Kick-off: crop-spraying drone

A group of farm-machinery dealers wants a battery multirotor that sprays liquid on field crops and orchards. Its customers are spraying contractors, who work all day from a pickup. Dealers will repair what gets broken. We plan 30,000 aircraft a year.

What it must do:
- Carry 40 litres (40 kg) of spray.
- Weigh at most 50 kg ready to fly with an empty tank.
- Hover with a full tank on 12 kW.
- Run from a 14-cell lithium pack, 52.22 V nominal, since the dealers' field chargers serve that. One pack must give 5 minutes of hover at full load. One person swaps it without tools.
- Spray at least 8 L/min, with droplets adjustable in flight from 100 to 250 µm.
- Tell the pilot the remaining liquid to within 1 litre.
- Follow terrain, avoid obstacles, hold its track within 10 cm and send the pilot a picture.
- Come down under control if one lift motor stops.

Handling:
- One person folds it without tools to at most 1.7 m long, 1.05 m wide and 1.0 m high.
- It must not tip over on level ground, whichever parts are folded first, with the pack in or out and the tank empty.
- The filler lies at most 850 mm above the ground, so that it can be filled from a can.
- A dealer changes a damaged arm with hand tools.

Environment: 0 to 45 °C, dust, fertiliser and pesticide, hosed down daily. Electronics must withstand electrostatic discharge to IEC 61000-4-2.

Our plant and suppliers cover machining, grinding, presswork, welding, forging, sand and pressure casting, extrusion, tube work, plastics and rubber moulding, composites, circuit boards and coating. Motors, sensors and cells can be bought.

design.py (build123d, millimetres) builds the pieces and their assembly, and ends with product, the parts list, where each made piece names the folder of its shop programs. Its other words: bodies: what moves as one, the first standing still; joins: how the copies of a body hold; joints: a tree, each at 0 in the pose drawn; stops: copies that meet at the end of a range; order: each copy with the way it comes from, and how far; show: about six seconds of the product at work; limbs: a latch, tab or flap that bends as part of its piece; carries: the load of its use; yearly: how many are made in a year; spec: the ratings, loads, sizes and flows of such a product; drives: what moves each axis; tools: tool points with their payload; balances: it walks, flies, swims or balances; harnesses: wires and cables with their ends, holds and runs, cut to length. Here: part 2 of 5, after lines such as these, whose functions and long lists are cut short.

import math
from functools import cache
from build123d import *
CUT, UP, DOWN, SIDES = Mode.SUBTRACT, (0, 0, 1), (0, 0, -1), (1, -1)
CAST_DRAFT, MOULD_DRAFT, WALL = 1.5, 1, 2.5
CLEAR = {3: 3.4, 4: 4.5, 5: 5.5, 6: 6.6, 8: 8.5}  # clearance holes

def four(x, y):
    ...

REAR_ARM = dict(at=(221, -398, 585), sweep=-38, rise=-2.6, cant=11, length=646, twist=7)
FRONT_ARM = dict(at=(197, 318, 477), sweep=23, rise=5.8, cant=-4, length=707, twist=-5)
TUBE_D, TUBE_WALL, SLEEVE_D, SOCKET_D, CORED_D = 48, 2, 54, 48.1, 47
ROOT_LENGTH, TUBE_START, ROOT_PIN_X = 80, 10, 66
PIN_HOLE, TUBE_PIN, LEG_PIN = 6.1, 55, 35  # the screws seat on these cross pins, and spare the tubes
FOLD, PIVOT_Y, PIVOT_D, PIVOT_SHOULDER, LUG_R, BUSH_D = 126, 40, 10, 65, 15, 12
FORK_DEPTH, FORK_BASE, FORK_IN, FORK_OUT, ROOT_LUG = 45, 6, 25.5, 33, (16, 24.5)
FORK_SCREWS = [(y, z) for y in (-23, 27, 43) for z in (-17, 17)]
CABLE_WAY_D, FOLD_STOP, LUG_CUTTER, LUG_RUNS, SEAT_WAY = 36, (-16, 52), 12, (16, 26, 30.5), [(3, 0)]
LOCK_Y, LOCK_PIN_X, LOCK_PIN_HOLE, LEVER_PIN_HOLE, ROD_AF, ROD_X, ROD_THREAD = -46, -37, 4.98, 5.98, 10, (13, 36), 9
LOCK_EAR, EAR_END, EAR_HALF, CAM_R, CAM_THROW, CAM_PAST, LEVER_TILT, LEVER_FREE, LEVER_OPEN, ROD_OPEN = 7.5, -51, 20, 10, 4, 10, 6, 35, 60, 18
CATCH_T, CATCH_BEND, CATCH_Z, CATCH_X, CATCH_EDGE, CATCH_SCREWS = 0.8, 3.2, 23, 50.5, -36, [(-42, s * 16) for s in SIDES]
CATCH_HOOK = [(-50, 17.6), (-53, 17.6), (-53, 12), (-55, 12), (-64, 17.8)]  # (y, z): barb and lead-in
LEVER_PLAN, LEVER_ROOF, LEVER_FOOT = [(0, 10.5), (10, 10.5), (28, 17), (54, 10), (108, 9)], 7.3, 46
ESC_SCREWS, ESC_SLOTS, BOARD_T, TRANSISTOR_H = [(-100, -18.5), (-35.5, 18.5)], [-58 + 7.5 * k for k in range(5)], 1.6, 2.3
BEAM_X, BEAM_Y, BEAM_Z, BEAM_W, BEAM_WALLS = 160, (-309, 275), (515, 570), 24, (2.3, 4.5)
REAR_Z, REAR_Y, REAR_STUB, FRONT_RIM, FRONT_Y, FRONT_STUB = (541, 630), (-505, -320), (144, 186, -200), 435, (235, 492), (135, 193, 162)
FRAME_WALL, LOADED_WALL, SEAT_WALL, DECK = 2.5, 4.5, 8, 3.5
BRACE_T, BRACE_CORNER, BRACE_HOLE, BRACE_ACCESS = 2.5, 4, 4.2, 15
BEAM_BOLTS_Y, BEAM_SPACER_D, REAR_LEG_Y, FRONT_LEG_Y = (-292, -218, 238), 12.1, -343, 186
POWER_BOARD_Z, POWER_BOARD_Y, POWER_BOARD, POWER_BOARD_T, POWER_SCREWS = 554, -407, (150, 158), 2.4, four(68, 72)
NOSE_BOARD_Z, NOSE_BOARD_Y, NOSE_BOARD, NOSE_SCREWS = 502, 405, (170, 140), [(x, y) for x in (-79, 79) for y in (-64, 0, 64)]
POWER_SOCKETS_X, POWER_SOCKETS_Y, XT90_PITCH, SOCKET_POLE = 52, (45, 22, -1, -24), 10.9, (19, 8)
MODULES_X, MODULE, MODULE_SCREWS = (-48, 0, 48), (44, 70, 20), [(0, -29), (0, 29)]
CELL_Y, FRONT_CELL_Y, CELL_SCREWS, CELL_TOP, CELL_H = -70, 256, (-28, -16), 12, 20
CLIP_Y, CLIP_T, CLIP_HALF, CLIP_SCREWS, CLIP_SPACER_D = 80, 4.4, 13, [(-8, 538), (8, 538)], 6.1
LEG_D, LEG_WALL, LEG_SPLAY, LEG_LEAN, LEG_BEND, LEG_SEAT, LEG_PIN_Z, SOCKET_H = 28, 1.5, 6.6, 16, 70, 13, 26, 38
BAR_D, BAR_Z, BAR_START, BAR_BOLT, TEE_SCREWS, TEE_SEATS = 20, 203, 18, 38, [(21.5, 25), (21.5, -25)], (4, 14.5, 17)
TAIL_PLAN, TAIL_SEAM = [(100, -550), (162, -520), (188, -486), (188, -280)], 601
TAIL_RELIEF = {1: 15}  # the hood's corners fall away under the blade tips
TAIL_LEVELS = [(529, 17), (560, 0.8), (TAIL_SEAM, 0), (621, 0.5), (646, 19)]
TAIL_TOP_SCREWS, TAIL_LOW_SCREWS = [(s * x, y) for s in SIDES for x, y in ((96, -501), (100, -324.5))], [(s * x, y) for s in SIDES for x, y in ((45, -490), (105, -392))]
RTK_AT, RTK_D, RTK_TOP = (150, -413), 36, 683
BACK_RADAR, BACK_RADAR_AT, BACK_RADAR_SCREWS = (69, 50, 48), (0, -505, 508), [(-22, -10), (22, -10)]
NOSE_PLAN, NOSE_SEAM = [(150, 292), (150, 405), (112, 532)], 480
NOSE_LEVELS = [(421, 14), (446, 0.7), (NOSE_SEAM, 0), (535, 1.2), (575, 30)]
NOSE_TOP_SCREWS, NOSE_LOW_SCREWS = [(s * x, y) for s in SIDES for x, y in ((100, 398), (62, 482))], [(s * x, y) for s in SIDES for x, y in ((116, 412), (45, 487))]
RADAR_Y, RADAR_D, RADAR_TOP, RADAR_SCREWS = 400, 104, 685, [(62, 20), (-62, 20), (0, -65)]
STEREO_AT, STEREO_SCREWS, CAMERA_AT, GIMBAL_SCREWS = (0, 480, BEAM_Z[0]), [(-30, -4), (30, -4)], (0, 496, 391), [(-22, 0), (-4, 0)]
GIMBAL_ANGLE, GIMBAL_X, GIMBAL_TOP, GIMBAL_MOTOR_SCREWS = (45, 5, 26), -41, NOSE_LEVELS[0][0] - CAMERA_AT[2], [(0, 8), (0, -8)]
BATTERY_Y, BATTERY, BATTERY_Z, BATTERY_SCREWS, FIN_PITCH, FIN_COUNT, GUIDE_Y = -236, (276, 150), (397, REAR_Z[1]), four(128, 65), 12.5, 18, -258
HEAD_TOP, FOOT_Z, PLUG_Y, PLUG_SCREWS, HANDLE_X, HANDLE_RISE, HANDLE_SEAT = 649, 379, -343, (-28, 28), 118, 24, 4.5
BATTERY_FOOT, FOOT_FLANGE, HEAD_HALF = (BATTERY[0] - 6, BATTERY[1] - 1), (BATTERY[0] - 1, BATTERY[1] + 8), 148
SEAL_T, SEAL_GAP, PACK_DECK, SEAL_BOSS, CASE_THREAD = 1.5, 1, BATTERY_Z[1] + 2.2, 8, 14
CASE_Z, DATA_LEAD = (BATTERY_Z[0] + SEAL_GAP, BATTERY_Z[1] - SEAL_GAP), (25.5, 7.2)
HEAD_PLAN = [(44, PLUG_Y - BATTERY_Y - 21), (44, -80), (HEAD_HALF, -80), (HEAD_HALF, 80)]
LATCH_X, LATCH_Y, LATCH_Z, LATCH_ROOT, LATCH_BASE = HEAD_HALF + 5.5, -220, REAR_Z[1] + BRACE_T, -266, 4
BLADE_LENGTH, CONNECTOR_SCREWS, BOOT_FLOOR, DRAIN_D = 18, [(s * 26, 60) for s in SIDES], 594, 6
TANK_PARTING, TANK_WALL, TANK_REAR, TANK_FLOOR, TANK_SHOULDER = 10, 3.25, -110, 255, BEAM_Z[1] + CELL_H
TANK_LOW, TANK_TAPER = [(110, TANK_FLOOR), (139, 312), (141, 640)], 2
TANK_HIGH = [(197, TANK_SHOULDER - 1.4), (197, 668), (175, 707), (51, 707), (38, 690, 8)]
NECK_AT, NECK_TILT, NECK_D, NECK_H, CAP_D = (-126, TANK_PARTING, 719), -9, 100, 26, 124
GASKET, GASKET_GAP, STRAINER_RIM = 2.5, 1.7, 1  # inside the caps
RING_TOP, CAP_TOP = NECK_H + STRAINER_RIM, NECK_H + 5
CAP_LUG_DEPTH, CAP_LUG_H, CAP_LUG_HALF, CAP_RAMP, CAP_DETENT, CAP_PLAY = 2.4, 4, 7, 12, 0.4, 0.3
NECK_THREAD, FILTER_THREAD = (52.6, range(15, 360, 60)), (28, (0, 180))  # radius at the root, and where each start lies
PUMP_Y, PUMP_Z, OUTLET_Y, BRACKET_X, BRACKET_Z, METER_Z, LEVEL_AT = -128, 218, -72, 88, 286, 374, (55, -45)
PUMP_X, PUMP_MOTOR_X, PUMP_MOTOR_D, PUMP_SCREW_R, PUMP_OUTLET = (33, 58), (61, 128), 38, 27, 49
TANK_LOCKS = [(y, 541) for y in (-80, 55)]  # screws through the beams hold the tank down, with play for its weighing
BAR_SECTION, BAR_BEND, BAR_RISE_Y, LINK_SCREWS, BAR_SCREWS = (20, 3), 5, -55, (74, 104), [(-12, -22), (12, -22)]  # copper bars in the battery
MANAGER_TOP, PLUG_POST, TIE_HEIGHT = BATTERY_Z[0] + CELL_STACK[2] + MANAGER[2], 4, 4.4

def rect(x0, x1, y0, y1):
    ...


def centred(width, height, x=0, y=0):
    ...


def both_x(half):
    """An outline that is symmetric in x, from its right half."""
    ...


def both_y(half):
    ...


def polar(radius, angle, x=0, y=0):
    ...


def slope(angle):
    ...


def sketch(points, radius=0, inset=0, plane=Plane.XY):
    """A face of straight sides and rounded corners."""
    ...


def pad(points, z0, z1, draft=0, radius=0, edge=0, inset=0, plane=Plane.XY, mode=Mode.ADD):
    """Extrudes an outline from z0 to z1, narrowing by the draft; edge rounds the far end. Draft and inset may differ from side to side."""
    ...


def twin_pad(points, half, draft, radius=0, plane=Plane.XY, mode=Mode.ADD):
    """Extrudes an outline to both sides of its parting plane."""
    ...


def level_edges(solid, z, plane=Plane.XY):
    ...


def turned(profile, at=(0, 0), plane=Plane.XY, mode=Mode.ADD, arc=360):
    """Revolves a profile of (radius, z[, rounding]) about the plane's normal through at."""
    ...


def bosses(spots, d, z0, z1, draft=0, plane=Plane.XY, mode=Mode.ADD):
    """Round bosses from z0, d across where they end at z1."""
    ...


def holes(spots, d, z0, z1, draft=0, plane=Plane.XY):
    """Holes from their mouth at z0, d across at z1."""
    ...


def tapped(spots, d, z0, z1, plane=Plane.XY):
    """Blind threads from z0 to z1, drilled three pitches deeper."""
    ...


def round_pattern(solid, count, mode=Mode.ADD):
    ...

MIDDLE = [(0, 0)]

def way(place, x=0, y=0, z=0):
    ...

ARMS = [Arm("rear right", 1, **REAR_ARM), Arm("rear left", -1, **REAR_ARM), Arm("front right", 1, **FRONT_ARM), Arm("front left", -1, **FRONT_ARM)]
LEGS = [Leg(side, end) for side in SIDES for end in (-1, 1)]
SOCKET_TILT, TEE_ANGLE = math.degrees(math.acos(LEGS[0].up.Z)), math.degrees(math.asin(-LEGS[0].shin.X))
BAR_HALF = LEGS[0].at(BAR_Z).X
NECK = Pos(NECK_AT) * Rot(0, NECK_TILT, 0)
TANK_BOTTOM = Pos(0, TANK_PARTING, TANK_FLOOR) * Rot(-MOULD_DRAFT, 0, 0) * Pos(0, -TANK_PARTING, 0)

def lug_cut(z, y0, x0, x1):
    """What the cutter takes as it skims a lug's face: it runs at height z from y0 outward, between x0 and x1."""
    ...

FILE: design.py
def hinge_fork_casting():
    back, base = -FORK_DEPTH, FORK_BASE - FORK_DEPTH
    rest = polar(ROD_AF / math.sqrt(3), -90 - ROD_OPEN, *polar(sum(ROD_X) / 2, -ROD_OPEN, LOCK_PIN_X, LOCK_Y))
    near, far = PIVOT_Y - LUG_R, PIVOT_Y + LUG_R
    cheek = [(back, -60, 0), (0, -60, 0), (0, near - 0.8, 0), (LUG_R, near - 0.2, LUG_R - 0.5), (LUG_R, far + 0.2, LUG_R - 0.5), (back, far + 2, 0)]
    with BuildPart() as fork:
        for side in SIDES:
            pad([(y, side * z) for y, z in ((-36, FORK_IN - 1), (58, FORK_IN - 1), (58, 32), (47, 34), (-36, 34))], back, LUG_R + 1, [0.8, 1.2, 0.8, 0.8, 1.2], 1.5, plane=Plane.YZ)
        pad(cheek, -40, 40, mode=Mode.INTERSECT)
        pad(rect(-36, 55.5, -30, 30), back, base, 1.2, 1.5, plane=Plane.YZ)
        pad(rect(-36, -30, -30, 30), back, 0, 1.2, plane=Plane.YZ)
        for side in SIDES:
            pad(rect(50, 55, side * 17, side * 30), back, FOLD_STOP[0], 2, plane=Plane.YZ)  # the folded arm stops here
            pad(rect(rest[1] - 2.5, -33, side * 3.3, side * 10.2), back, LOCK_PIN_X + 8, 1.5, 1.5, plane=Plane.YZ)  # cheeks of the lock
            pad(rect(-41, -33, side * 16, side * 19.5), back, -3, 1.5, 1, plane=Plane.YZ)  # rib
        pad(rect(rest[1] - 3.5, rest[1], -10, 10), rest[0], back, -1.2, 1, plane=Plane.YZ)  # the open lock lies here
        holes(MIDDLE, CABLE_WAY_D, base, back, 3, Plane.YZ)
        holes(FORK_SCREWS, CLEAR[6], base, back, 3, Plane.YZ)
    return fork.part


def make_hinge_fork():
    with BuildPart() as fork:
        add(hinge_fork_casting())
        for side in SIDES:
            lug_cut(side * (FORK_IN - LUG_CUTTER / 2), LUG_RUNS[0], FOLD_STOP[0], LUG_R + 3)
            lug_cut(side * (FORK_OUT + LUG_CUTTER / 2), LUG_RUNS[1], -LUG_R, LUG_R + 3)
        holes([(0, PIVOT_Y)], PIVOT_D + 0.02, -40, 40)
        holes([(LOCK_PIN_X, LOCK_Y)], LOCK_PIN_HOLE, -14, 14)
    return fork.part


def pivot_core(extra=0):
    return turned([(0, -27), (5, -27), (5 + slope(0.6) * (54 + extra), 27 + extra), (0, 27 + extra)], (0, PIVOT_Y), mode=Mode.PRIVATE)


def arm_root_casting():
    """Drawn along the arm; its dies part at the stop face."""
    reach, angle = math.hypot(FOLD_STOP[0], FOLD_STOP[1] - PIVOT_Y), math.degrees(math.atan2(FOLD_STOP[1] - PIVOT_Y, FOLD_STOP[0])) - FOLD
    heel = polar(reach, angle, 0, PIVOT_Y)  # meets the fork when the arm is folded
    near, far = PIVOT_Y - LUG_R, PIVOT_Y + LUG_R
    lug = [(0, 12, 0), (48, 12, 0), (*polar(16, 90 - FOLD, *heel), 0), (*heel, 0), (4.3, far, 12), (0, far + 0.3, 0),
           (-LUG_R, far - 0.2, LUG_R - 1), (-LUG_R, near + 0.2, LUG_R - 1), (0, near - 0.3, 0)]
    inner, outer = ROOT_LUG[0], ROOT_LUG[1] + 0.6
    section = [(5, inner), (60, inner), (60, outer), (27, outer), (21, outer - 2), (5, outer - 2)]
    with BuildPart() as root:
        for side in SIDES:
            twin_pad([(y, side * z) for y, z in section], 50, 1.2, plane=Plane.YZ)
        pad(lug, -30, 30, mode=Mode.INTERSECT)
        pad(rect(20, 33, -2.5, 2.5), 0, 44, [1.2, 9, 1.2, 0], plane=Plane.YZ)  # rib between the lugs
        bosses([(0, PIVOT_Y)], 17.5, -ROOT_LUG[0] - 2, ROOT_LUG[0] + 2)  # the pivot's nut clamps through this barrel
        add(pivot_core(), mode=CUT)
        pad(rect(-35, near - 1.5, -32, 32), 0, 5, 2, 5, plane=Plane.YZ)
        pad(rect(EAR_END, -25, -EAR_HALF, EAR_HALF), 0, LOCK_EAR, 2, 2, plane=Plane.YZ)
        pad(rect(-56, LOCK_Y + 3.25, -3.6, 3.6), LOCK_EAR, 0, 2, 2, plane=Plane.YZ, mode=CUT)  # the eye bolt swings into this slot
        bosses(MIDDLE, TUBE_PIN - 0.4, 0, ROOT_LENGTH, 0.7, Plane.YZ)
        holes(MIDDLE, CORED_D - 1.5, ROOT_LENGTH, 0, 0.7, Plane.YZ)
    return root.part


def make_arm_root():
    with BuildPart() as root:
        add(arm_root_casting())
        for side in SIDES:
            lug_cut(side * (ROOT_LUG[1] + LUG_CUTTER / 2), LUG_RUNS[2], -LUG_R - 3, 21)
        holes(MIDDLE, SOCKET_D, ROOT_LENGTH, TUBE_START, plane=Plane.YZ)
        holes([(0, PIVOT_Y)], BUSH_D, -30, 30)
        holes(CATCH_SCREWS, 3, LOCK_EAR, 0, plane=Plane.YZ)
        holes([(ROOT_PIN_X, 0)], PIN_HOLE, -30, 30)
    return root.part


def lever_slot():
    """The room for the eye bolt between the two cams."""
    return pad(rect(-20, 9, -4.4, 4.4), -CAM_R - 1, CAM_R + 1, 2, mode=Mode.PRIVATE)


def lock_lever_casting():
    """The pin lies along y; z points away from the arm."""
    plan, shank, high = both_y(LEVER_PLAN), polar(3, 90 - LEVER_OPEN + LEVER_TILT), LEVER_ROOF
    stop = shank[0] - (high - shank[1]) / slope(LEVER_OPEN - LEVER_TILT)  # the open lever lies on the eye bolt's shank
    foot = (-LOCK_Y - TUBE_PIN / 2) / math.cos(math.radians(LEVER_TILT)) - (LEVER_FOOT + 2.5) * slope(LEVER_TILT)  # the shut lever stands on the arm
    with BuildPart() as lever:
        twin_pad(rect(-20, 12, -12, 12), 12, 2)
        bosses([polar(-CAM_THROW, LEVER_TILT - CAM_PAST)], 2 * CAM_R, -20, 20, plane=Plane.XZ, mode=Mode.INTERSECT)
        with BuildPart():
            pad(plan, 0, CAM_R - 0.5, 3, 4, 2)
            pad(both_y([(5, LEVER_PLAN[0][1]), *LEVER_PLAN[1:]]), 0, high, 3, 4, inset=2.5, mode=CUT)
        add(lever_slot(), mode=CUT)
        pad(rect(stop, 10, -6, 6), high, CAM_R - 0.5, 3)
        bosses([(LEVER_FOOT, 0)], 5, high, -foot, CAST_DRAFT)
    return lever.part


def make_lock_lever():
    with BuildPart() as lever:
        add(lock_lever_casting())
        holes(MIDDLE, LEVER_PIN_HOLE, -20, 20, plane=Plane.XZ)
    return lever.part


def make_lock_rod():
    with BuildPart() as rod:
        with BuildSketch(Plane.YZ.offset(ROD_X[0])):
            RegularPolygon(ROD_AF / 2, 6, major_radius=False)
        extrude(amount=ROD_X[1] - ROD_X[0])
        holes(MIDDLE, 5, *ROD_X, plane=Plane.YZ)
        holes(MIDDLE, 6, ROD_X[1], ROD_X[1] - ROD_THREAD, plane=Plane.YZ)
    return rod.part


def catch_outlines():
    """The seat with its slot and the hook as (y, z), and the leaf between them as (x, y)."""
    inner, outer, top, r = CATCH_HOOK[0][0], CATCH_HOOK[-1][0], CATCH_Z + CATCH_T, CATCH_BEND + CATCH_T
    slot = [(EAR_END, -3.6), (LOCK_Y + 3.3, -3.6), (LOCK_Y + 3.3, 3.6), (EAR_END, 3.6)]
    seat = [(CATCH_EDGE, top), (CATCH_EDGE, -EAR_HALF), (EAR_END, -EAR_HALF), *slot, (EAR_END, top)]
    leaf = [(LOCK_EAR + r + 1, EAR_END), (CATCH_X - r - 1, outer), (CATCH_X - r - 1, inner), (LOCK_EAR + r + 1, CATCH_EDGE)]
    return seat, leaf, [(inner, top), *CATCH_HOOK, (outer, top)]


def make_safety_catch():
    (seat, leaf, hook), t, r = catch_outlines(), CATCH_T / 2, CATCH_BEND
    section = [(LOCK_EAR, -EAR_HALF, 0), (LOCK_EAR, CATCH_Z + t, r + 2 * t), (CATCH_X + t, CATCH_Z + t, r + 2 * t), (CATCH_X + t, 0, 0),
               (CATCH_X - t, 0, 0), (CATCH_X - t, CATCH_Z - t, r), (LOCK_EAR + 2 * t, CATCH_Z - t, r), (LOCK_EAR + 2 * t, -EAR_HALF, 0)]
    with BuildPart() as catch:
        pad(seat, 0, leaf[0][0], plane=Plane.YZ)
        pad(leaf, EAR_HALF, CATCH_Z + CATCH_T)
        pad(hook, leaf[1][0], CATCH_X + 1, plane=Plane.YZ)
        pad(section, 0, 70, plane=Plane.XZ, mode=Mode.INTERSECT)
        holes(CATCH_SCREWS, 3.2, 0, 10, plane=Plane.YZ)
    return catch.part


# ---------------------------------------------------------------- frame

def by_side(plan, values, elsewhere):
    """A value for each side of a frame's plan: its own for the numbered sides and their mirror images, another for the rest."""
    return [values.get(k, values.get(len(plan) - 2 - k, elsewhere)) for k in range(len(plan))]


def fork_seats(arms):
    for arm in arms:
        holes(FORK_SCREWS, 6, 0, -SEAT_WALL - 0.5, plane=arm.seat)
        holes(SEAT_WAY, 25, 0, -SEAT_WALL - 0.5, plane=arm.seat)


# A brace closes each corner of the two open frames and takes the arm's lift off the seat
REAR_BRACE_BOSSES = [(120, -324.5), (144.5, -324.5), (181.5, -272), (182.5, -292)]
FRONT_BRACE_BOSSES = [(100, 239.5), (135, 239.5), (181, 228), ARMS[2].seat_corner(-52, FRONT_RIM + 5, SEAT_WALL / 2)]
REAR_BRACE_SCREWS = REAR_BRACE_BOSSES + [ARMS[0].seat_corner(across, REAR_Z[1] - 5, SEAT_WALL / 2) for across in (54, 26, -2, -30)]
FRONT_BRACE_SCREWS = FRONT_BRACE_BOSSES + [ARMS[2].seat_corner(across, FRONT_RIM + 5, SEAT_WALL / 2) for across in (50, 18, -18)]
REAR_BRACE = [(112, -317.5), (150, -317.5, 1.5), (150, -282), (172, -264), (189, -264), (189, -289), *[ARMS[0].seat_corner(across, REAR_Z[1], -3) for across in (62, -39)], (142, -385), (112, -345)]
FRONT_BRACE = [(92, 232), (164, 232), (178, 221.5), (193, 221.5), *[ARMS[2].seat_corner(across, FRONT_RIM, -2.5) for across in (60, -60)], (122, 352), (92, 262)]


def mirrored(spots):
    return [(s * x, y) for s in SIDES for x, y in spots]


def rear_frame_casting():
    (floor, rim), (inner, outer, end), arm = REAR_Z, REAR_STUB, ARMS[0]
    plan = both_x([(118, REAR_Y[0]), arm.seat_corner(-71, rim), arm.seat_corner(62, rim), (outer, REAR_Y[1] + 30), (outer, end), (inner, end), (inner, REAR_Y[1])])
    walls = by_side(plan, {1: SEAT_WALL, **dict.fromkeys((2, 5, 6), LOADED_WALL)}, FRAME_WALL)
    with BuildPart() as frame:
        for mode, t in ((Mode.ADD, 0), (CUT, 1)):
            with BuildPart(mode=mode):
                pad(plan, rim, floor + t * DECK, by_side(plan, {1: -REAR_ARM["rise"]}, CAST_DRAFT), 6, inset=[t * wall for wall in walls])
                pad(rect(-250, 250, BEAM_Y[0] - 2 - t * DECK, -150), floor, BEAM_Z[1] + t * DECK, 2, mode=CUT)  # the stubs lie on the beams
                if t:
                    holes(TAIL_TOP_SCREWS + RTK_SPOTS + mirrored(REAR_BRACE_BOSSES), 8, floor, rim, MOULD_DRAFT)
                    for side in SIDES:
                        pad(rect(side * 135, side * 250, -390, -300), floor, floor + 2 * DECK, 30, mode=CUT)  # double floor over the leg
        for side in SIDES:
            pad(centred(8.4, 7.6, side * (inner - 1.5), GUIDE_Y), rim, BEAM_Z[1] + 1, [0.7, -0.7 * side, 0.7, 0.7 * side], 1.5)  # battery guide
            pad(centred(3, 176, side * 84, -412), floor + DECK, floor + 10, 3)
        bosses([(x, y + POWER_BOARD_Y) for x, y in POWER_SCREWS], 6.5, floor + DECK, POWER_BOARD_Z, 3)
        bosses(TAIL_LOW_SCREWS, 8, floor + DECK, floor + 8, 3)
    return frame.part


REAR_BOLTS = [(s * BEAM_X, y) for s in SIDES for y in BEAM_BOLTS_Y[:2]]
REAR_LEG_BOLTS, FRONT_LEG_BOLTS = ([(leg.top.X, leg.top.Y) for leg in LEGS[k::2]] for k in (0, 1))
FRONT_BOLTS = [(s * BEAM_X, BEAM_BOLTS_Y[2]) for s in SIDES]
RTK_SPOTS = [(s * RTK_AT[0], RTK_AT[1]) for s in SIDES]
RIM_SCREWS, FRONT_RIM_SCREWS = TAIL_TOP_SCREWS + RTK_SPOTS + mirrored(REAR_BRACE_SCREWS), NOSE_LOW_SCREWS + mirrored(FRONT_BRACE_SCREWS)
LEAD_HOLES, RADAR_LEAD, DECK_LEADS = (12, 24), (0, -493), [(s * x, y) for s in SIDES for x, y in ((40, 315), (100, 272))]
FLOOR_LEADS, STUB_LEADS = [(s * 122, -345) for s in SIDES], [(s * (BEAM_X + 5), BEAM_Z[1] + 22) for s in SIDES]
BAY_WALL, DRAIN = Plane(Pos(0, REAR_Y[1], REAR_Z[1]) * Rot(-90 - CAST_DRAFT, 0, 0)), [(0, REAR_Z[1] - BOOT_FLOOR - 5)]  # the wall behind the battery; y runs down it


def make_rear_frame():
    floor, rim = REAR_Z
    with BuildPart() as frame:
        add(rear_frame_casting())
        fork_seats(ARMS[:2])
        holes(REAR_BOLTS, CLEAR[8], BEAM_Z[1], BEAM_Z[1] + DECK)
        holes(REAR_LEG_BOLTS, CLEAR[8], floor, floor + 2 * DECK)
        holes([RADAR_LEAD], LEAD_HOLES[0], floor, floor + DECK)
        holes(FLOOR_LEADS, LEAD_HOLES[1], floor, floor + DECK)
        holes(STUB_LEADS, LEAD_HOLES[1], -REAR_STUB[2], 5 - REAR_STUB[2], plane=Plane.XZ)
        holes(CONNECTOR_SCREWS, CLEAR[4], 0, -LOADED_WALL - 0.5, plane=BAY_WALL)
        holes(DRAIN, DRAIN_D, 0, -LOADED_WALL - 0.5, plane=BAY_WALL)
        holes(TAIL_LOW_SCREWS, 4, floor, floor + 8)
        tapped([(x, y + POWER_BOARD_Y) for x, y in POWER_SCREWS], 3, POWER_BOARD_Z, POWER_BOARD_Z - 7.5)
        tapped(RIM_SCREWS, 4, rim, rim - 9)
    return frame.part


DECK_SCREWS = [*NOSE_TOP_SCREWS, *[(x, y + RADAR_Y) for x, y in RADAR_SCREWS], *[(x, y + STEREO_AT[1]) for x, y in STEREO_SCREWS]]
FRONT_CELL_Z = BEAM_Z[1] + slope(MOULD_DRAFT) * (FRONT_CELL_Y + CELL_Y - 2 * TANK_PARTING)


def front_frame_casting():
    rim, deck, (inner, outer, end), arm = FRONT_RIM, BEAM_Z[0], FRONT_STUB, ARMS[2]
    plan = both_x([(inner, FRONT_Y[0]), (inner, end), (outer, end), arm.seat_corner(62, rim), arm.seat_corner(-62, rim), (102, FRONT_Y[1])])
    pedestal, drafts = centred(60, 26, -12, FRONT_CELL_Y), by_side(plan, dict.fromkeys((3, 4), FRONT_ARM["rise"]), CAST_DRAFT)
    with BuildPart() as frame:
        pad(plan, rim, deck, drafts, 5)
        pad(pedestal, deck, FRONT_CELL_Z, CAST_DRAFT, 6)
        with BuildPart(mode=CUT):
            pad(plan, rim, deck - DECK, drafts, 5, inset=by_side(plan, {-1: LOADED_WALL, 0: LOADED_WALL, 3: SEAT_WALL}, FRAME_WALL))
            holes(NOSE_LOW_SCREWS + mirrored(FRONT_BRACE_BOSSES), 8, deck, rim, 0.6)
        pad(pedestal, deck - DECK, FRONT_CELL_Z - 3, CAST_DRAFT, 6, inset=FRAME_WALL, mode=CUT)
        bosses([(x, FRONT_CELL_Y) for x in CELL_SCREWS], 7, FRONT_CELL_Z - 3, FRONT_CELL_Z - 5, 3)
        pad(centred(220, 3, 0, 290), deck - DECK, deck - 14, 3)
        bosses([(x, y + NOSE_BOARD_Y) for x, y in NOSE_SCREWS], 6.5, deck - DECK, NOSE_BOARD_Z, 3)
        bosses(DECK_SCREWS, 8, deck - DECK, deck - 8, 3)
    return frame.part


def make_front_frame():
    deck = BEAM_Z[0]
    with BuildPart() as frame:
        add(front_frame_casting())
        fork_seats(ARMS[2:])
        holes(FRONT_BOLTS + FRONT_LEG_BOLTS, CLEAR[8], deck, deck - DECK)
        holes(DECK_LEADS, LEAD_HOLES[1], deck, deck - DECK)
        holes(DECK_SCREWS, 4, deck, deck - 8)
        holes([(x, FRONT_CELL_Y) for x in CELL_SCREWS], 3, FRONT_CELL_Z, FRONT_CELL_Z - 5)
        tapped([(x, y + NOSE_BOARD_Y) for x, y in NOSE_SCREWS], 3, NOSE_BOARD_Z, NOSE_BOARD_Z + 7.5)
        tapped(FRONT_RIM_SCREWS, 4, FRONT_RIM, FRONT_RIM + 9)
    return frame.part


def make_rear_brace():
    with BuildPart() as brace:
        pad(REAR_BRACE, 0, BRACE_T, radius=BRACE_CORNER)
        holes(REAR_BRACE_SCREWS, BRACE_HOLE, 0, BRACE_T)
        holes(REAR_LEG_BOLTS[:1], BRACE_ACCESS, 0, BRACE_T)
    return brace.part


def make_front_brace():
    with BuildPart() as brace:
        pad(FRONT_BRACE, 0, BRACE_T, radius=BRACE_CORNER)
        holes(FRONT_BRACE_SCREWS, BRACE_HOLE, 0, BRACE_T)
    return brace.part


def make_side_beam():
    half, (low, high) = BEAM_W / 2, BEAM_Z
    with BuildPart() as beam:
        pad(rect(-half, half, low, high), -BEAM_Y[1], -BEAM_Y[0], radius=1, plane=Plane.XZ)
        pad(rect(BEAM_WALLS[0] - half, half - BEAM_WALLS[0], low + BEAM_WALLS[1], high - BEAM_WALLS[1]), -BEAM_Y[1], -BEAM_Y[0], radius=1, plane=Plane.XZ, mode=CUT)
        holes([(0, y) for y in (*BEAM_BOLTS_Y, FRONT_LEG_Y)], BEAM_SPACER_D, low, high)
        holes([(0, CELL_Y + y) for y in CELL_SCREWS], 3, high, high - BEAM_WALLS[1])
        holes([(CLIP_Y + y, z) for y, z in CLIP_SCREWS], CLIP_SPACER_D, -half, half, plane=Plane.YZ)
        holes(TANK_LOCKS, 5, -half, half, plane=Plane.YZ)
    return beam.part


FOLDED_TUBE = ARMS[2].folded.position + way(ARMS[2].folded, 1) * ((CLIP_Y - ARMS[2].folded.position.Y) / way(ARMS[2].folded, 1).Y)
JAW = Pos(FOLDED_TUBE.X + 1.3, 0, FOLDED_TUBE.Z)


def arm_clip_moulding():
    """In the x-z plane, from the beam's outer face to a jaw that snaps round the folded front arm."""
    x, z, face = JAW.position.X, JAW.position.Z, BEAM_X + BEAM_W / 2
    lip = [(x + 4.5, z + 30, 3), (x + 12, z + 26.3, 2), (x + 21, z + 30.5, 0), (x + 22.5, z + 26.9, 0), (x + 12, z + 21.8, 3), (x + 3.5, z + 26, 2)]
    jaw = [(x - 26, z + 26, 25.5), (x - 26, z - 26, 25.5), (x + 4, z - 26, 0), (x + 4, z - 30, 0), (x - 30, z - 30, 29.5), (x - 30, z + 30, 29.5), *lip]
    web = [(face + 1, 560), (face + 1, 490), (x - 60, z - 12), (x - 20, z - 28), (x - 12, z - 25), (x - 27, z - 9), (x - 28, z + 4), (face + 22, 525)]
    with BuildPart() as clip:
        twin_pad(rect(face, face + CLIP_T, 488, BEAM_Z[1] - 9), CLIP_HALF, 0.6, plane=Plane.XZ)
        twin_pad(jaw, CLIP_HALF, MOULD_DRAFT, plane=Plane.XZ)
        twin_pad(web, 2, MOULD_DRAFT, plane=Plane.XZ)
    return clip.part


def make_arm_clip():
    with BuildPart() as clip:
        add(arm_clip_moulding())
        holes(CLIP_SCREWS, CLEAR[4], BEAM_X, BEAM_X + BEAM_W, plane=Plane.YZ)
    return clip.part


# ---------------------------------------------------------------- landing gear

def hoop_path(side):
    """Ends and corners of a hoop's centre line."""
    rear, front = LEGS[1 - side], LEGS[2 - side]
    return [rear.top - rear.up * LEG_SEAT, rear.knee, rear.at(LEG_D / 2), front.at(LEG_D / 2), front.knee, front.top - front.up * LEG_SEAT]


def hoop(side):
    path = hoop_path(side)
    with BuildPart() as piece:
        with BuildLine() as line:
            FilletPolyline(*path, radius=LEG_BEND)
        with BuildSketch(Plane(path[0], z_dir=path[1] - path[0])):
            Circle(LEG_D / 2)
            Circle(LEG_D / 2 - LEG_WALL, mode=CUT)
        sweep(path=line.line)
        for leg in LEGS[1 - side:3 - side]:
            holes([(0, -LEG_PIN_Z)], PIN_HOLE, -LEG_D, LEG_D, plane=Plane(leg.socket * Plane.YZ.location))
            holes(MIDDLE, CLEAR[4], -LEG_D, LEG_D, plane=Plane(leg.tee))
    return piece.part


def make_right_hoop():
    return hoop(1)


def make_left_hoop():
    return hoop(-1)


SOCKET_TOP = Plane(Rot(-SOCKET_TILT, 0, 0))


def leg_socket_casting():
    h, boss = SOCKET_H, [(0, -2.4)]
    with BuildPart() as socket:
        turned([(0, 6), (LEG_PIN / 2 - 0.6, 6), (LEG_PIN / 2 + 0.1, 5 - h), (18.5, 3 - h), (18.5, -h), (13.7, -h), (13, -LEG_SEAT - 0.5), (12, -LEG_SEAT - 0.5), (11.6, -6.2), (0, -6.2)])
        bosses(boss, 13.6, -6.2, -12.5, 3)
        split(bisect_by=SOCKET_TOP, keep=Keep.BOTTOM)
        holes(boss, 3.8, -12.5, -3.5, 3)
    return socket.part


def make_leg_socket():
    with BuildPart() as socket:
        add(leg_socket_casting())
        holes(MIDDLE, LEG_D + 0.1, -SOCKET_H, -LEG_SEAT)
        holes(MIDDLE, 8, 0, -17, plane=SOCKET_TOP)
        holes([(0, -LEG_PIN_Z)], PIN_HOLE, -LEG_D, LEG_D, plane=Plane.YZ)
    return socket.part


TEE_BOLTS, TEE_BAR = [*TEE_SCREWS, polar(BAR_BOLT, TEE_ANGLE)], Plane(Rot(0, 0, TEE_ANGLE) * Plane.YZ.location)


def tee_half(side):
    """The leg lies along y, the crossbar leaves toward +x."""
    with BuildPart() as tee:
        turned([(0, -33), (LEG_D / 2 + 2.5, -32), (LEG_D / 2 + 2.5, 32), (0, 33)], plane=Plane.XZ)
        turned([(0, 0), (BAR_D / 2 + 2.5, 0), (BAR_D / 2 + 2.5, 48), (0, 49)], plane=TEE_BAR)
        pad([(10, -31), (27, -31), (46, -5), (44, 15), (27, 31), (10, 31)], 0, side * TEE_SEATS[0], 2, 3)
        bosses(TEE_BOLTS[2:], 9.5, 0, side * TEE_SEATS[1], MOULD_DRAFT)
        bosses(MIDDLE, 9.5, 0, side * TEE_SEATS[2], MOULD_DRAFT)
        split(bisect_by=Plane.XY.offset(side * 0.3), keep=Keep.TOP if side > 0 else Keep.BOTTOM)
        holes(MIDDLE, LEG_D, -40, 40, plane=Plane.XZ)
        turned([(0, BAR_START - 1.5), (BAR_D / 2, BAR_START - 0.5), (BAR_D / 2, 55), (0, 55)], plane=TEE_BAR, mode=CUT)
        holes(TEE_BOLTS + MIDDLE, CLEAR[4], side * 18, 0, 0.5)
    return tee.part


def make_tee_half_a():
    return tee_half(1)


def make_tee_half_b():
    return tee_half(-1)


def make_crossbar():
    with BuildPart() as bar:
        turned(rect(BAR_D / 2 - LEG_WALL, BAR_D / 2, BAR_START - BAR_HALF, BAR_HALF - BAR_START), plane=Plane.YZ)
        holes([(s * (BAR_HALF - BAR_BOLT), 0) for s in SIDES], CLEAR[4], -BAR_D, BAR_D)
    return bar.part


# ---------------------------------------------------------------- covers

def faceted(plan, levels, inset, relief):
    """A cover's body through its levels, with softened creases, inset from its outside; relief draws the numbered sides further in at the top."""
    (z0, i0), (z1, i1), *_, (z2, i2), (z3, i3) = levels
    ends = [(z + s * inset, i + inset * (math.hypot(1, lean) - lean)) for z, i, s, lean in ((z0, i0, 1, (i0 - i1) / (z1 - z0)), (z3, i3, -1, (i3 - i2) / (z3 - z2)))]
    rows = [ends[0], (z1 + inset / 4, i1 + inset), (levels[2][0], inset), (z2 - inset / 3, i2 + inset), (ends[1][0], [ends[1][1] + more for more in by_side(both_x(plan), relief, 0)])]
    solid = loft([sketch(both_x(plan), 15, i, Plane.XY.offset(z)) for z, i in rows], ruled=True, mode=Mode.PRIVATE).solid()
    add(solid.fillet(4 - inset, [e for k in (0, 1, 3, 4) for e in level_edges(solid, rows[k][0])]))


@cache
def tail_body(inset):
    with BuildPart() as body:
        faceted(TAIL_PLAN, TAIL_LEVELS, inset, TAIL_RELIEF)
        scoop = [(609 - inset, 60, -545), (650, 75, -500)]  # for the hand that lifts the battery
        loft([sketch(rect(-x - inset, x + inset, -600, y + inset * (0.5 if z < 620 else 1.5)), 6 + inset, plane=Plane.XY.offset(z)) for z, x, y in scoop], ruled=True, mode=CUT)
        for spot in RTK_SPOTS:
            turned([(0, 632), (RTK_D / 2 + 1 - inset, 632), (RTK_D / 2 - 1 - inset, RTK_TOP - inset, 4 - inset), (0, RTK_TOP - inset)], spot)
        for side in SIDES:
            pad(centred(58, 70, side * 86, -485), 534, 517 + inset, 25, 14, 3.5 - inset, inset=1.1 * inset)  # skid pads
    return body.part


def tail_openings():
    """What is cut from the tail: its front, the battery's plug and the room for both hinges."""
    cuts = [pad(rect(-220, 220, -319, -250), TAIL_SEAM, 720, mode=Mode.PRIVATE), pad(rect(-220, 220, -372, -250), 480, TAIL_SEAM, mode=Mode.PRIVATE),
            pad(rect(-48, 48, -368, -300), TAIL_SEAM, 720, radius=8, mode=Mode.PRIVATE)]
    hinge_room = [(-250, 540), (-250, 636), (-480, 636), (-482, TAIL_SEAM, 0), (-480, 540)]
    return cuts + [pad(hinge_room, s * 172, s * 220, radius=6, plane=Plane.YZ, mode=Mode.PRIVATE) for s in SIDES]


def cover_half(body, seam, side, screws, seat, openings):
    """The half of a cover above (side 1) or below its seam, with a well for each screw down to its seat on the frame."""
    far = seat + side * 70
    with BuildPart() as cover:
        add(body(0))
        with BuildPart(mode=CUT):
            add(body(WALL))
            holes(screws, 13, far, seat, MOULD_DRAFT)
        split(bisect_by=Plane.XY.offset(seam + side * 0.2), keep=Keep.TOP if side > 0 else Keep.BOTTOM)
        holes(screws, 9, far, seat + side * WALL, MOULD_DRAFT)
        holes(screws, CLEAR[4], seat, seat + side * WALL)
        add(openings, mode=CUT)
    return cover.part


def make_tail_hood():
    return cover_half(tail_body, TAIL_SEAM, 1, TAIL_TOP_SCREWS, REAR_Z[1], tail_openings())

def make_tail_pan():
    with BuildPart() as pan:
        add(cover_half(tail_body, TAIL_SEAM, -1, TAIL_LOW_SCREWS, REAR_Z[0], tail_openings()))
        holes([(x, y + BACK_RADAR_AT[1]) for x, y in BACK_RADAR_SCREWS], CLEAR[4], 525, 535)
        holes([RADAR_LEAD], 12, 525, 535)
    return pan.part


@cache
def nose_body(inset):
    with BuildPart() as body:
        faceted(NOSE_PLAN, NOSE_LEVELS, inset, {})
    return body.part


def nose_openings():
    """What is cut from the nose: the way out for the frame and both hinges."""
    return [pad(rect(250, 388, FRONT_RIM - 6, BEAM_Z[0] + 3), -170, 170, radius=6, plane=Plane.YZ, mode=Mode.PRIVATE)]


def stereo_window():
    return pad(rect(-53, 53, 505, 600), NOSE_SEAM, 546, 2, mode=Mode.PRIVATE)


def make_nose_hood():
    with BuildPart() as hood:
        add(cover_half(nose_body, NOSE_SEAM, 1, NOSE_TOP_SCREWS, BEAM_Z[0], [*nose_openings(), stereo_window()]))
        holes([(0, RADAR_Y)], RADAR_D + 2, 570, 580)
    return hood.part


def make_nose_pan():
    floor = NOSE_LEVELS[0][0]
    with BuildPart() as pan:
        add(cover_half(nose_body, NOSE_SEAM, -1, NOSE_LOW_SCREWS, FRONT_RIM, nose_openings()))
        holes([(x, y + CAMERA_AT[1]) for x, y in GIMBAL_SCREWS], CLEAR[4], floor, floor + WALL)
        holes([(-60, 465)], 12, floor, floor + WALL)
        for k in range(-4, 5):
            pad(centred(4, 60, 14 * k, 390), floor, floor + WALL, radius=1.9, mode=CUT)  # air for the modules
    return pan.part


def make_radar_bracket():
    high = TAIL_LEVELS[0][0] - BACK_RADAR_AT[2]
    with BuildPart() as bracket:
        pad(centred(60, 44), high, 0, MOULD_DRAFT, 5)
        with BuildPart(mode=CUT):
            pad(centred(60, 44), high, WALL, MOULD_DRAFT, 5, inset=WALL)
            holes(BACK_RADAR_SCREWS, 8, 0, high, MOULD_DRAFT)
        holes(BACK_RADAR_SCREWS, CLEAR[4], 0, high, 0.6)
        holes([(0, RADAR_LEAD[1] - BACK_RADAR_AT[1])], 12, 0, WALL)
    return bracket.part


def gimbal_section():
    (leg, wall, _), x, top = GIMBAL_ANGLE, GIMBAL_X, GIMBAL_TOP
    return [(x, top), (x, top - leg), (x + wall, top - leg), (x + wall, top - wall), (x + leg, top - wall), (x + leg, top)]


def make_camera_bracket():
    (_, wall, length), x = GIMBAL_ANGLE, GIMBAL_X
    with BuildPart() as bracket:
        pad(gimbal_section(), -length / 2, length / 2, plane=Plane.XZ)
        holes(GIMBAL_SCREWS, 4, GIMBAL_TOP, GIMBAL_TOP - wall)
        holes(GIMBAL_MOTOR_SCREWS, CLEAR[3], x, x + wall, plane=Plane.YZ)
        holes(MIDDLE, 7, x, x + wall, plane=Plane.YZ)
    return bracket.part


def make_power_board():
    with BuildPart() as board:
        pad(centred(*POWER_BOARD), 0, POWER_BOARD_T, radius=4)
        holes(POWER_SCREWS, 3.2, 0, POWER_BOARD_T)
        holes([(s * SOCKET_POLE[0], PLUG_Y - POWER_BOARD_Y) for s in SIDES], SOCKET_POLE[1], 0, POWER_BOARD_T)
        holes([(x, y + dy) for y in POWER_SOCKETS_Y for x, dy in four(POWER_SOCKETS_X, XT90_PITCH / 2)], 3.8, 0, POWER_BOARD_T)  # XT90 sockets
    return board.part


MODULE_HOLES = [(x, 8 + y) for x in MODULES_X for _, y in MODULE_SCREWS]


def make_nose_board():
    with BuildPart() as board:
        pad(centred(*NOSE_BOARD), 0, BOARD_T, radius=4)
        holes(NOSE_SCREWS + MODULE_HOLES, 3.2, 0, BOARD_T)
    return board.part


# ---------------------------------------------------------------- battery

def battery_section():
    """The case's profile: fins on both broad faces, two rails for the guide on each side; and its room."""
    x, y, guide = BATTERY[0] / 2, BATTERY[1] / 2, GUIDE_Y - BATTERY_Y
    fins = [(FIN_PITCH * (k + 0.5) + dx, -y - dy) for k in range(FIN_COUNT // 2) for dx, dy in ((-1.9, 0), (-1.5, 5), (1.5, 5), (1.9, 0))]
    rails = [(x + dx, guide + at + dy) for at in (-6, 6) for dx, dy in ((0, -2), (5, -2), (5, 2), (0, 2))]
    flank = [(x - 7, -y), (x, 7 - y), *rails, (x, y - 7), (x - 7, y)]
    room = both_y([(x - 17, y - 3.2), (x - 15, y - 13), (x - 3.6, y - 17)])
    return both_x([*fins, *flank, *[(u, -v) for u, v in fins[::-1]]]), both_x(room)


def make_battery_case():
    outside, room = battery_section()
    low, high = CASE_Z
    with BuildPart() as case:
        pad(outside, low, high)
        pad(room, low, high, mode=CUT)
        holes(BATTERY_SCREWS, 4.2, low, high)
        holes(BATTERY_SCREWS, 5, low, low + CASE_THREAD)
        holes(BATTERY_SCREWS, 5, high, high - CASE_THREAD)
    return case.part


def case_gasket_outlines():
    x, y = BATTERY[0] / 2, BATTERY[1] / 2
    return [both_x(both_y(corner)) for corner in ([(x - 7, y, 2), (x, y - 7, 2)], [(x - 19, y - 5, 2), (x - 17, y - 16, 2), (x - 5, y - 20, 2)])]


def make_case_gasket():
    outline, window = case_gasket_outlines()
    with BuildPart() as gasket:  # closed-cell foam
        pad(outline, 0, SEAL_T)
        pad(window, 0, SEAL_T, mode=CUT)
        holes(BATTERY_SCREWS, SEAL_BOSS + 0.2, 0, SEAL_T)
    return gasket.part


def head_gasket_outlines():
    return [both_x([(x - inset, y - math.copysign(inset, y), 8 - inset) for x, y in HEAD_PLAN]) for inset in (0, 4)]


def make_head_gasket():
    outline, window = head_gasket_outlines()
    with BuildPart() as gasket:  # closed-cell foam
        pad(outline, 0, SEAL_T)
        pad(window, 0, SEAL_T, mode=CUT)
    return gasket.part


def make_battery_deck():
    low, nose = BATTERY_Z[1], PLUG_Y - BATTERY_Y
    with BuildPart() as deck:  # the head's floor: it shuts the bars in, and carries the pack on the frame's rim
        pad(both_x(HEAD_PLAN), low, PACK_DECK, 2, 8)
        pad(centred(9, 24, HEAD_HALF, LATCH_Y - BATTERY_Y), low, PACK_DECK, 2, 2)  # ledge for the latch
        pad(rect(-1.1, 1.1, nose - 12, -64), PACK_DECK, PACK_DECK + 8, MOULD_DRAFT)  # barrier between plus and minus
        bosses(BATTERY_SCREWS, SEAL_BOSS, low, CASE_Z[1], 2)
        pad(centred(234, 122), PACK_DECK, low, 2, 6, mode=CUT)
        holes(BATTERY_SCREWS, CLEAR[5], PACK_DECK, CASE_Z[1], MOULD_DRAFT)
        for spots, d in ((PLUG_POSTS, 18.3), ([(x, 0) for x in PLUG_SCREWS], 3.2), ([DATA_LEAD], 5)):
            holes([(x, y + nose) for x, y in spots], d, PACK_DECK, low, MOULD_DRAFT)
    return deck.part


LATCH_SCREWS = REAR_BRACE_BOSSES[2:]


def make_battery_latch():
    x, y, z = LATCH_X, LATCH_Y, LATCH_Z
    with BuildPart() as latch:  # clicks over the deck's ledge; a thumb bends it outward
        pad(rect(x + 1, 188, LATCH_ROOT - 32, LATCH_ROOT), z, z + LATCH_BASE, MOULD_DRAFT, 1)
        pad(rect(x + 1, 174, LATCH_ROOT - 3.2, LATCH_ROOT - 0.6), z, z + 17, [1, 40, 1, 0])  # gusset
        pad(rect(x, x + 2.8, LATCH_ROOT - 31, y), z, z + 18, 0.6)  # leaf
        pad(rect(x - 0.1, x + 2.9, y - 9, y + 9), z, z + 30, 0.6)  # thumb piece
        for dy in (-6, 0, 6):
            pad(rect(HEAD_HALF + 0.5, x + 1, y + dy - 1.5, y + dy + 1.5), z, z + 12, [1, 0, 1, 22])  # hooks with their lead-in
        holes(LATCH_SCREWS, CLEAR[4], z + LATCH_BASE, z, MOULD_DRAFT)
    return latch.part


def boot_room(inset):
    """The well round the battery's plug, inset from its outside."""
    return pad(rect(-51, 51, PLUG_Y - 28, REAR_Y[1] + 20), TAIL_LEVELS[-1][0] - WALL + 0.3, BOOT_FLOOR + inset, 2, 11, inset=inset, mode=Mode.PRIVATE)


def make_socket_boot():
    with BuildPart() as boot:  # shuts the hood's notch off from the power board, and drains through the frame's wall
        add(boot_room(0))
        add(boot_room(2), mode=CUT)
        split(bisect_by=BAY_WALL.offset(0.4 - LOADED_WALL), keep=Keep.BOTTOM)
        pad(centred(65.2, 21.2, 0, PLUG_Y), BOOT_FLOOR, BOOT_FLOOR + 2, radius=3, mode=CUT)
    return boot.part


def make_battery_head():
    rim, nose = PACK_DECK, PLUG_Y - BATTERY_Y
    with BuildPart() as head:
        for mode, t in ((Mode.ADD, 0), (CUT, WALL)):
            pad(both_x(HEAD_PLAN), rim + SEAL_GAP, HEAD_TOP - t, 2, 8, 4 - t, inset=t, mode=mode)
            pad(centred(124, 46, 0, -48), HEAD_TOP - 4, HEAD_TOP + 11 - t, 8, 8, 3.5 - t, inset=t, mode=mode)  # panel with the switch
        for x in (-30, 30):
            pad(centred(2, 36, x, -52), HEAD_TOP + 9, HEAD_TOP + 14, 2)  # guards beside the switch
        bosses(BATTERY_SCREWS, 15, HEAD_TOP - WALL, rim, MOULD_DRAFT)
        holes(BATTERY_SCREWS, 10.5, HEAD_TOP, rim + 3, MOULD_DRAFT)
        holes(BATTERY_SCREWS, CLEAR[5], rim, rim + 3)
        handle, plug = [(s * HANDLE_X, 0) for s in SIDES], [(x, nose) for x in PLUG_SCREWS]
        for side in SIDES:
            pad(rect(side * (HANDLE_X - 14), side * 146.5, -16, 16), HEAD_TOP - WALL, HEAD_TOP - HANDLE_SEAT, 3, 1)
        holes(handle, CLEAR[5], HEAD_TOP, HEAD_TOP - HANDLE_SEAT, 0.6)
        bosses(plug, 6, HEAD_TOP - WALL, rim, 0.5)
        holes(plug, 2.2, rim, rim + 12, 0.5)
        holes([(0, -52)], 19.2, HEAD_TOP + 11, HEAD_TOP + 11 - WALL)
    return head.part


def make_battery_foot():
    rim = BATTERY_Z[0]
    plan = centred(*BATTERY_FOOT)
    with BuildPart() as foot:
        pad(plan, rim, FOOT_Z, 2, 8)
        pad(centred(*FOOT_FLANGE), rim, rim - WALL, 2, 8)  # lies under the case's whole wall
        with BuildPart(mode=CUT):
            pad(plan, rim, FOOT_Z + 3, 2, 8, 1, inset=3)
            holes(BATTERY_SCREWS, 10, FOOT_Z, rim, MOULD_DRAFT)
            for x in (-100, -50, 0, 50, 100):
                pad(centred(2.4, 170, x), FOOT_Z, rim, MOULD_DRAFT, mode=CUT)  # ribs under the cells
        bosses(BATTERY_SCREWS, SEAL_BOSS, rim, CASE_Z[0], 2)
        holes(BATTERY_SCREWS, CLEAR[5], FOOT_Z, CASE_Z[0], 0.6)
    return foot.part


def make_battery_bumper():
    """A rubber shoe on one end of the battery's foot."""
    rim, plan = BATTERY_Z[0], centred(*BATTERY_FOOT)
    with BuildPart() as shoe:
        pad(plan, rim, FOOT_Z - 5, 2, 8, 2, inset=-3)
        pad(plan, rim, FOOT_Z, 2, 8, mode=CUT)
        pad(rect(110, 200, -100, 100), rim - WALL, FOOT_Z - 6, 2, mode=Mode.INTERSECT)
        holes([spot for spot in BATTERY_SCREWS if spot[0] > 0], 11, FOOT_Z - 5, FOOT_Z, 2)
    return shoe.part


def make_cell_link():
    (width, thick), (inner, outer) = BAR_SECTION, LINK_SCREWS
    with BuildPart() as link:
        pad(rect(inner - 9, outer + 9, -width / 2, width / 2), 0, thick)
        holes([(x, 0) for x in LINK_SCREWS], CLEAR[5], 0, thick)
    return link.part


def plug_bar_path():
    """From the protection module over the case's rim to the plug."""
    low, high = MANAGER_TOP + BAR_SECTION[1] / 2, BATTERY_Z[1] + PLUG_POST + BAR_SECTION[1] / 2
    return [Vector(0, y, z) for y, z in ((BAR_SCREWS[0][1] + 9, low), (BAR_RISE_Y, low), (BAR_RISE_Y, high), (PLUG_Y - BATTERY_Y - 9, high))]


PLUG_BAR_HOLES = [(0, BAR_SCREWS[0][1]), (0, PLUG_Y - BATTERY_Y)]


def make_plug_bar():
    path = plug_bar_path()
    with BuildPart() as bar:
        with BuildLine() as line:
            FilletPolyline(*path, radius=BAR_BEND)
        sweep(sketch(centred(*BAR_SECTION), plane=Plane(path[0], (1, 0, 0), (0, -1, 0))), line.line)
        holes(PLUG_BAR_HOLES, CLEAR[5], MANAGER_TOP, HEAD_TOP)
    return bar.part


def handle_line(lift):
    return [(HANDLE_X + 9, HEAD_TOP + lift, 0), (HANDLE_X - 9, HEAD_TOP + lift, 10), (0, HEAD_TOP + lift + 1.75 * HANDLE_RISE, 240), (9 - HANDLE_X, HEAD_TOP + lift, 10), (-HANDLE_X - 9, HEAD_TOP + lift, 0)]


def make_battery_handle():
    with BuildPart() as handle:
        pad([*handle_line(0), *handle_line(4.4)[::-1]], -20, 20, plane=Plane.XZ)
        pad(centred(2 * HANDLE_X + 17, 28), HEAD_TOP, HEAD_TOP + 40, MOULD_DRAFT, 6, mode=Mode.INTERSECT)
        holes([(s * HANDLE_X, 0) for s in SIDES], CLEAR[5], HEAD_TOP + 5, HEAD_TOP, MOULD_DRAFT)
    return handle.part


# ---------------------------------------------------------------- tank and pumps

@cache
def tank_body(inset, neck=0):
    """The tank, inset from its outside; neck lengthens the filler."""
    low, high, parting = both_x(TANK_LOW), both_x(TANK_HIGH), -TANK_PARTING
    with BuildPart() as body:
        pad(low, parting, -TANK_REAR - inset, MOULD_DRAFT, 26, 16 - inset, inset, Plane.XZ)
        pad(low, parting, inset - 228, [8, TANK_TAPER, 1, TANK_TAPER, 8, 13], 26, 16 - inset, inset, Plane.XZ)  # the floor falls toward the pumps
        for y in (148 - inset, inset - 286):
            pad(high, parting, y, MOULD_DRAFT, 22, 16 - inset, inset, Plane.XZ)
        fillet([e for e in body.edges() if abs((e @ 0.5).Z - TANK_SHOULDER) < 8 and abs((e @ 0.5).X) < 145 and -115 < (e @ 0.5).Y < 232], 5 + inset)
        r = NECK_D / 2 - inset
        turned([(0, -60), (r + 11, -60), (r + 11, -1 - inset, 7 - inset), (r, -1 - inset, 3 + inset), (r, NECK_H + neck), (0, NECK_H + neck)], plane=Plane(NECK))
        ends = [(e, [Plane(NECK).to_local_coords(e @ t) for t in (0, 0.5, 1)]) for e in body.edges()]
        fillet([e for e, spots in ends if all(abs(math.hypot(p.X, p.Y) - r - 11) < 0.01 and p.Z < -8.5 for p in spots)], 3 + inset)
    return body.part


TANK_NUTS = [(s * x, z) for x, z in ((BRACKET_X, BRACKET_Z), (32, METER_Z + 14)) for s in SIDES]


def make_tank():
    with BuildPart() as tank:
        add(tank_body(0))
        add(tank_body(TANK_WALL, 1), mode=CUT)
        holes([(0, OUTLET_Y)], 24, -1, 4, plane=Plane(TANK_BOTTOM))
        holes([LEVEL_AT], 16, -1, 4, plane=Plane(TANK_BOTTOM))
        holes(TANK_NUTS, 7, -TANK_REAR, -TANK_REAR - 4, plane=Plane.XZ)
    return tank.part


def make_tank_saddle():
    with BuildPart() as saddle:  # spreads a load cell's push, and leads the tank onto it
        pad(centred(60, 24), 0, -WALL, MOULD_DRAFT, 5)
        turned([(8.3, -WALL), (10.6, -WALL), (10.5, -WALL - 4), (9.3, -WALL - 4)])
    return saddle.part


def make_tank_lug():
    with BuildPart() as lug:  # guides the tank between the beams and takes the tip of a lock screw
        turned([(4, 0), (13, 0), (12.9, WALL), (8, WALL, 1.5), (7.6, 8.2, 1), (4.2, 8.2)])
    return lug.part


def thread_starts(r, angles, mouth):
    """On a neck, from its mouth down: a ramp, the detent, the lug's seat and a stop."""
    seat = CAP_LUG_HALF + 0.1
    outline = [(-seat - 3.2, 0), (-seat - 3, -2 * CAP_LUG_H), (-seat - 0.1, -2 * CAP_LUG_H), (-seat, -CAP_LUG_H), (seat, -CAP_LUG_H), (seat + 0.6, -CAP_LUG_H - CAP_DETENT),
               (seat + 1.6, -CAP_LUG_H - CAP_DETENT), (seat + CAP_RAMP, -2), (seat + CAP_RAMP, 0)]
    band = turned([(r - 1, 0), (r + CAP_LUG_DEPTH, 0), (r + CAP_LUG_DEPTH - 0.1, -2 * CAP_LUG_H), (r - 1, -2 * CAP_LUG_H)], plane=Plane(Rot(0, 0, 180)), mode=Mode.PRIVATE)
    start = (band & pad(outline, 0, r + 5, plane=Plane.YZ, mode=Mode.PRIVATE)).solid()
    add([mouth * Rot(0, 0, angle) * start for angle in angles])


def cap_sectors(profile, outline, angles, z):
    ring = turned(profile, plane=Plane(Rot(0, 0, 180)), mode=Mode.PRIVATE)
    sector = (ring & pad(both_x(outline), 0, CAP_D, plane=Plane.YZ, mode=Mode.PRIVATE)).solid()
    return [Pos(0, 0, z - CAP_LUG_H) * Rot(0, 0, angle) * sector for angle in angles]


def cap_lugs(r, angles, mouth):
    tip, root = r + CAP_PLAY, r + CAP_LUG_DEPTH + 1
    return cap_sectors([(tip, 0), (root, 0), (root, -CAP_LUG_H), (tip + 0.5, -CAP_LUG_H)], [(CAP_LUG_HALF - 0.2, -CAP_LUG_H), (CAP_LUG_HALF, 0)], angles, mouth)


def lug_windows(r, angles, mouth):
    """The mould reaches each lug through the cap's top, outside the gasket."""
    tip, root = r + CAP_PLAY, r + CAP_LUG_DEPTH + 2 * CAP_PLAY
    return cap_sectors([(tip, 0), (root, 0), (root + 0.2, 14), (tip - 0.2, 14)], [(CAP_LUG_HALF, 0), (CAP_LUG_HALF + 0.7, 14)], angles, mouth)


def gasket_lip(r, mouth):
    turned([(r - 1.5, mouth + GASKET_GAP), (r, mouth + GASKET_GAP), (r, mouth + 0.5), (r - 1.4, mouth + 0.5)])


def make_neck_ring():
    r, root = NECK_D / 2, NECK_THREAD[0]
    with BuildPart() as ring:  # spin-welded to the neck
        turned([(r, 3), (root - 0.3, 3), (root, RING_TOP), (r + 0.22, RING_TOP)])  # the gasket seals on its top, outside the strainer
        thread_starts(*NECK_THREAD, Pos(0, 0, RING_TOP))
    return ring.part


def make_tank_cap():
    r, top, bore = CAP_D / 2, CAP_TOP, NECK_THREAD[0] + CAP_LUG_DEPTH + CAP_PLAY
    with BuildPart() as cap:
        turned([(0, top), (r - 4.5, top, 3), (r - 4.1, 4), (r + 1.2, 3), (r + 1.2, 0), (bore + 0.3, 0), (bore, NECK_H + GASKET_GAP), (0, NECK_H + GASKET_GAP)])
        round_pattern(pad(rect(r - 6, r + 1, -1.8, 1.8), 3, top + 3, 1.5, 1, mode=Mode.PRIVATE), 12)  # finger ribs
        round_pattern(pad(rect(14, r - 5, -1.2, 1.2), top - 3, top + 3, 2, mode=Mode.PRIVATE), 4)
        turned([(13, top), (15.4, top), (15.2, top + 4), (13.2, top + 4)])
        holes(MIDDLE, 8, top, NECK_H + GASKET_GAP, MOULD_DRAFT)  # for the vent
        gasket_lip(47.5, NECK_H)
        add(cap_lugs(*NECK_THREAD, NECK_H))
        add(lug_windows(*NECK_THREAD, NECK_H), mode=CUT)
    return cap.part


FILTER = dict(grip=35, mouth=-40, end=76, port=PUMP_X[0] + 7.6)  # about the pumps' axis
OUTLET = Pos(0, -PUMP_Y, -PUMP_Z) * TANK_BOTTOM * Pos(0, OUTLET_Y, 0)


def filter_bore(extra=0):
    return turned([(0, -FILTER["mouth"] + extra), (25.5, -FILTER["mouth"] + extra), (25.5, -FILTER["mouth"] - 3), (24.3, 2.5 - FILTER["end"], 2), (0, 1.5 - FILTER["end"])], plane=Plane.XZ, mode=Mode.PRIVATE)


def outlet_bore(extra=0):
    return turned([(0, -22), (9.2, -22), (9.2 + (26 + extra) * slope(0.6), 4 + extra), (0, 4 + extra)], plane=Plane(OUTLET.position), mode=Mode.PRIVATE)
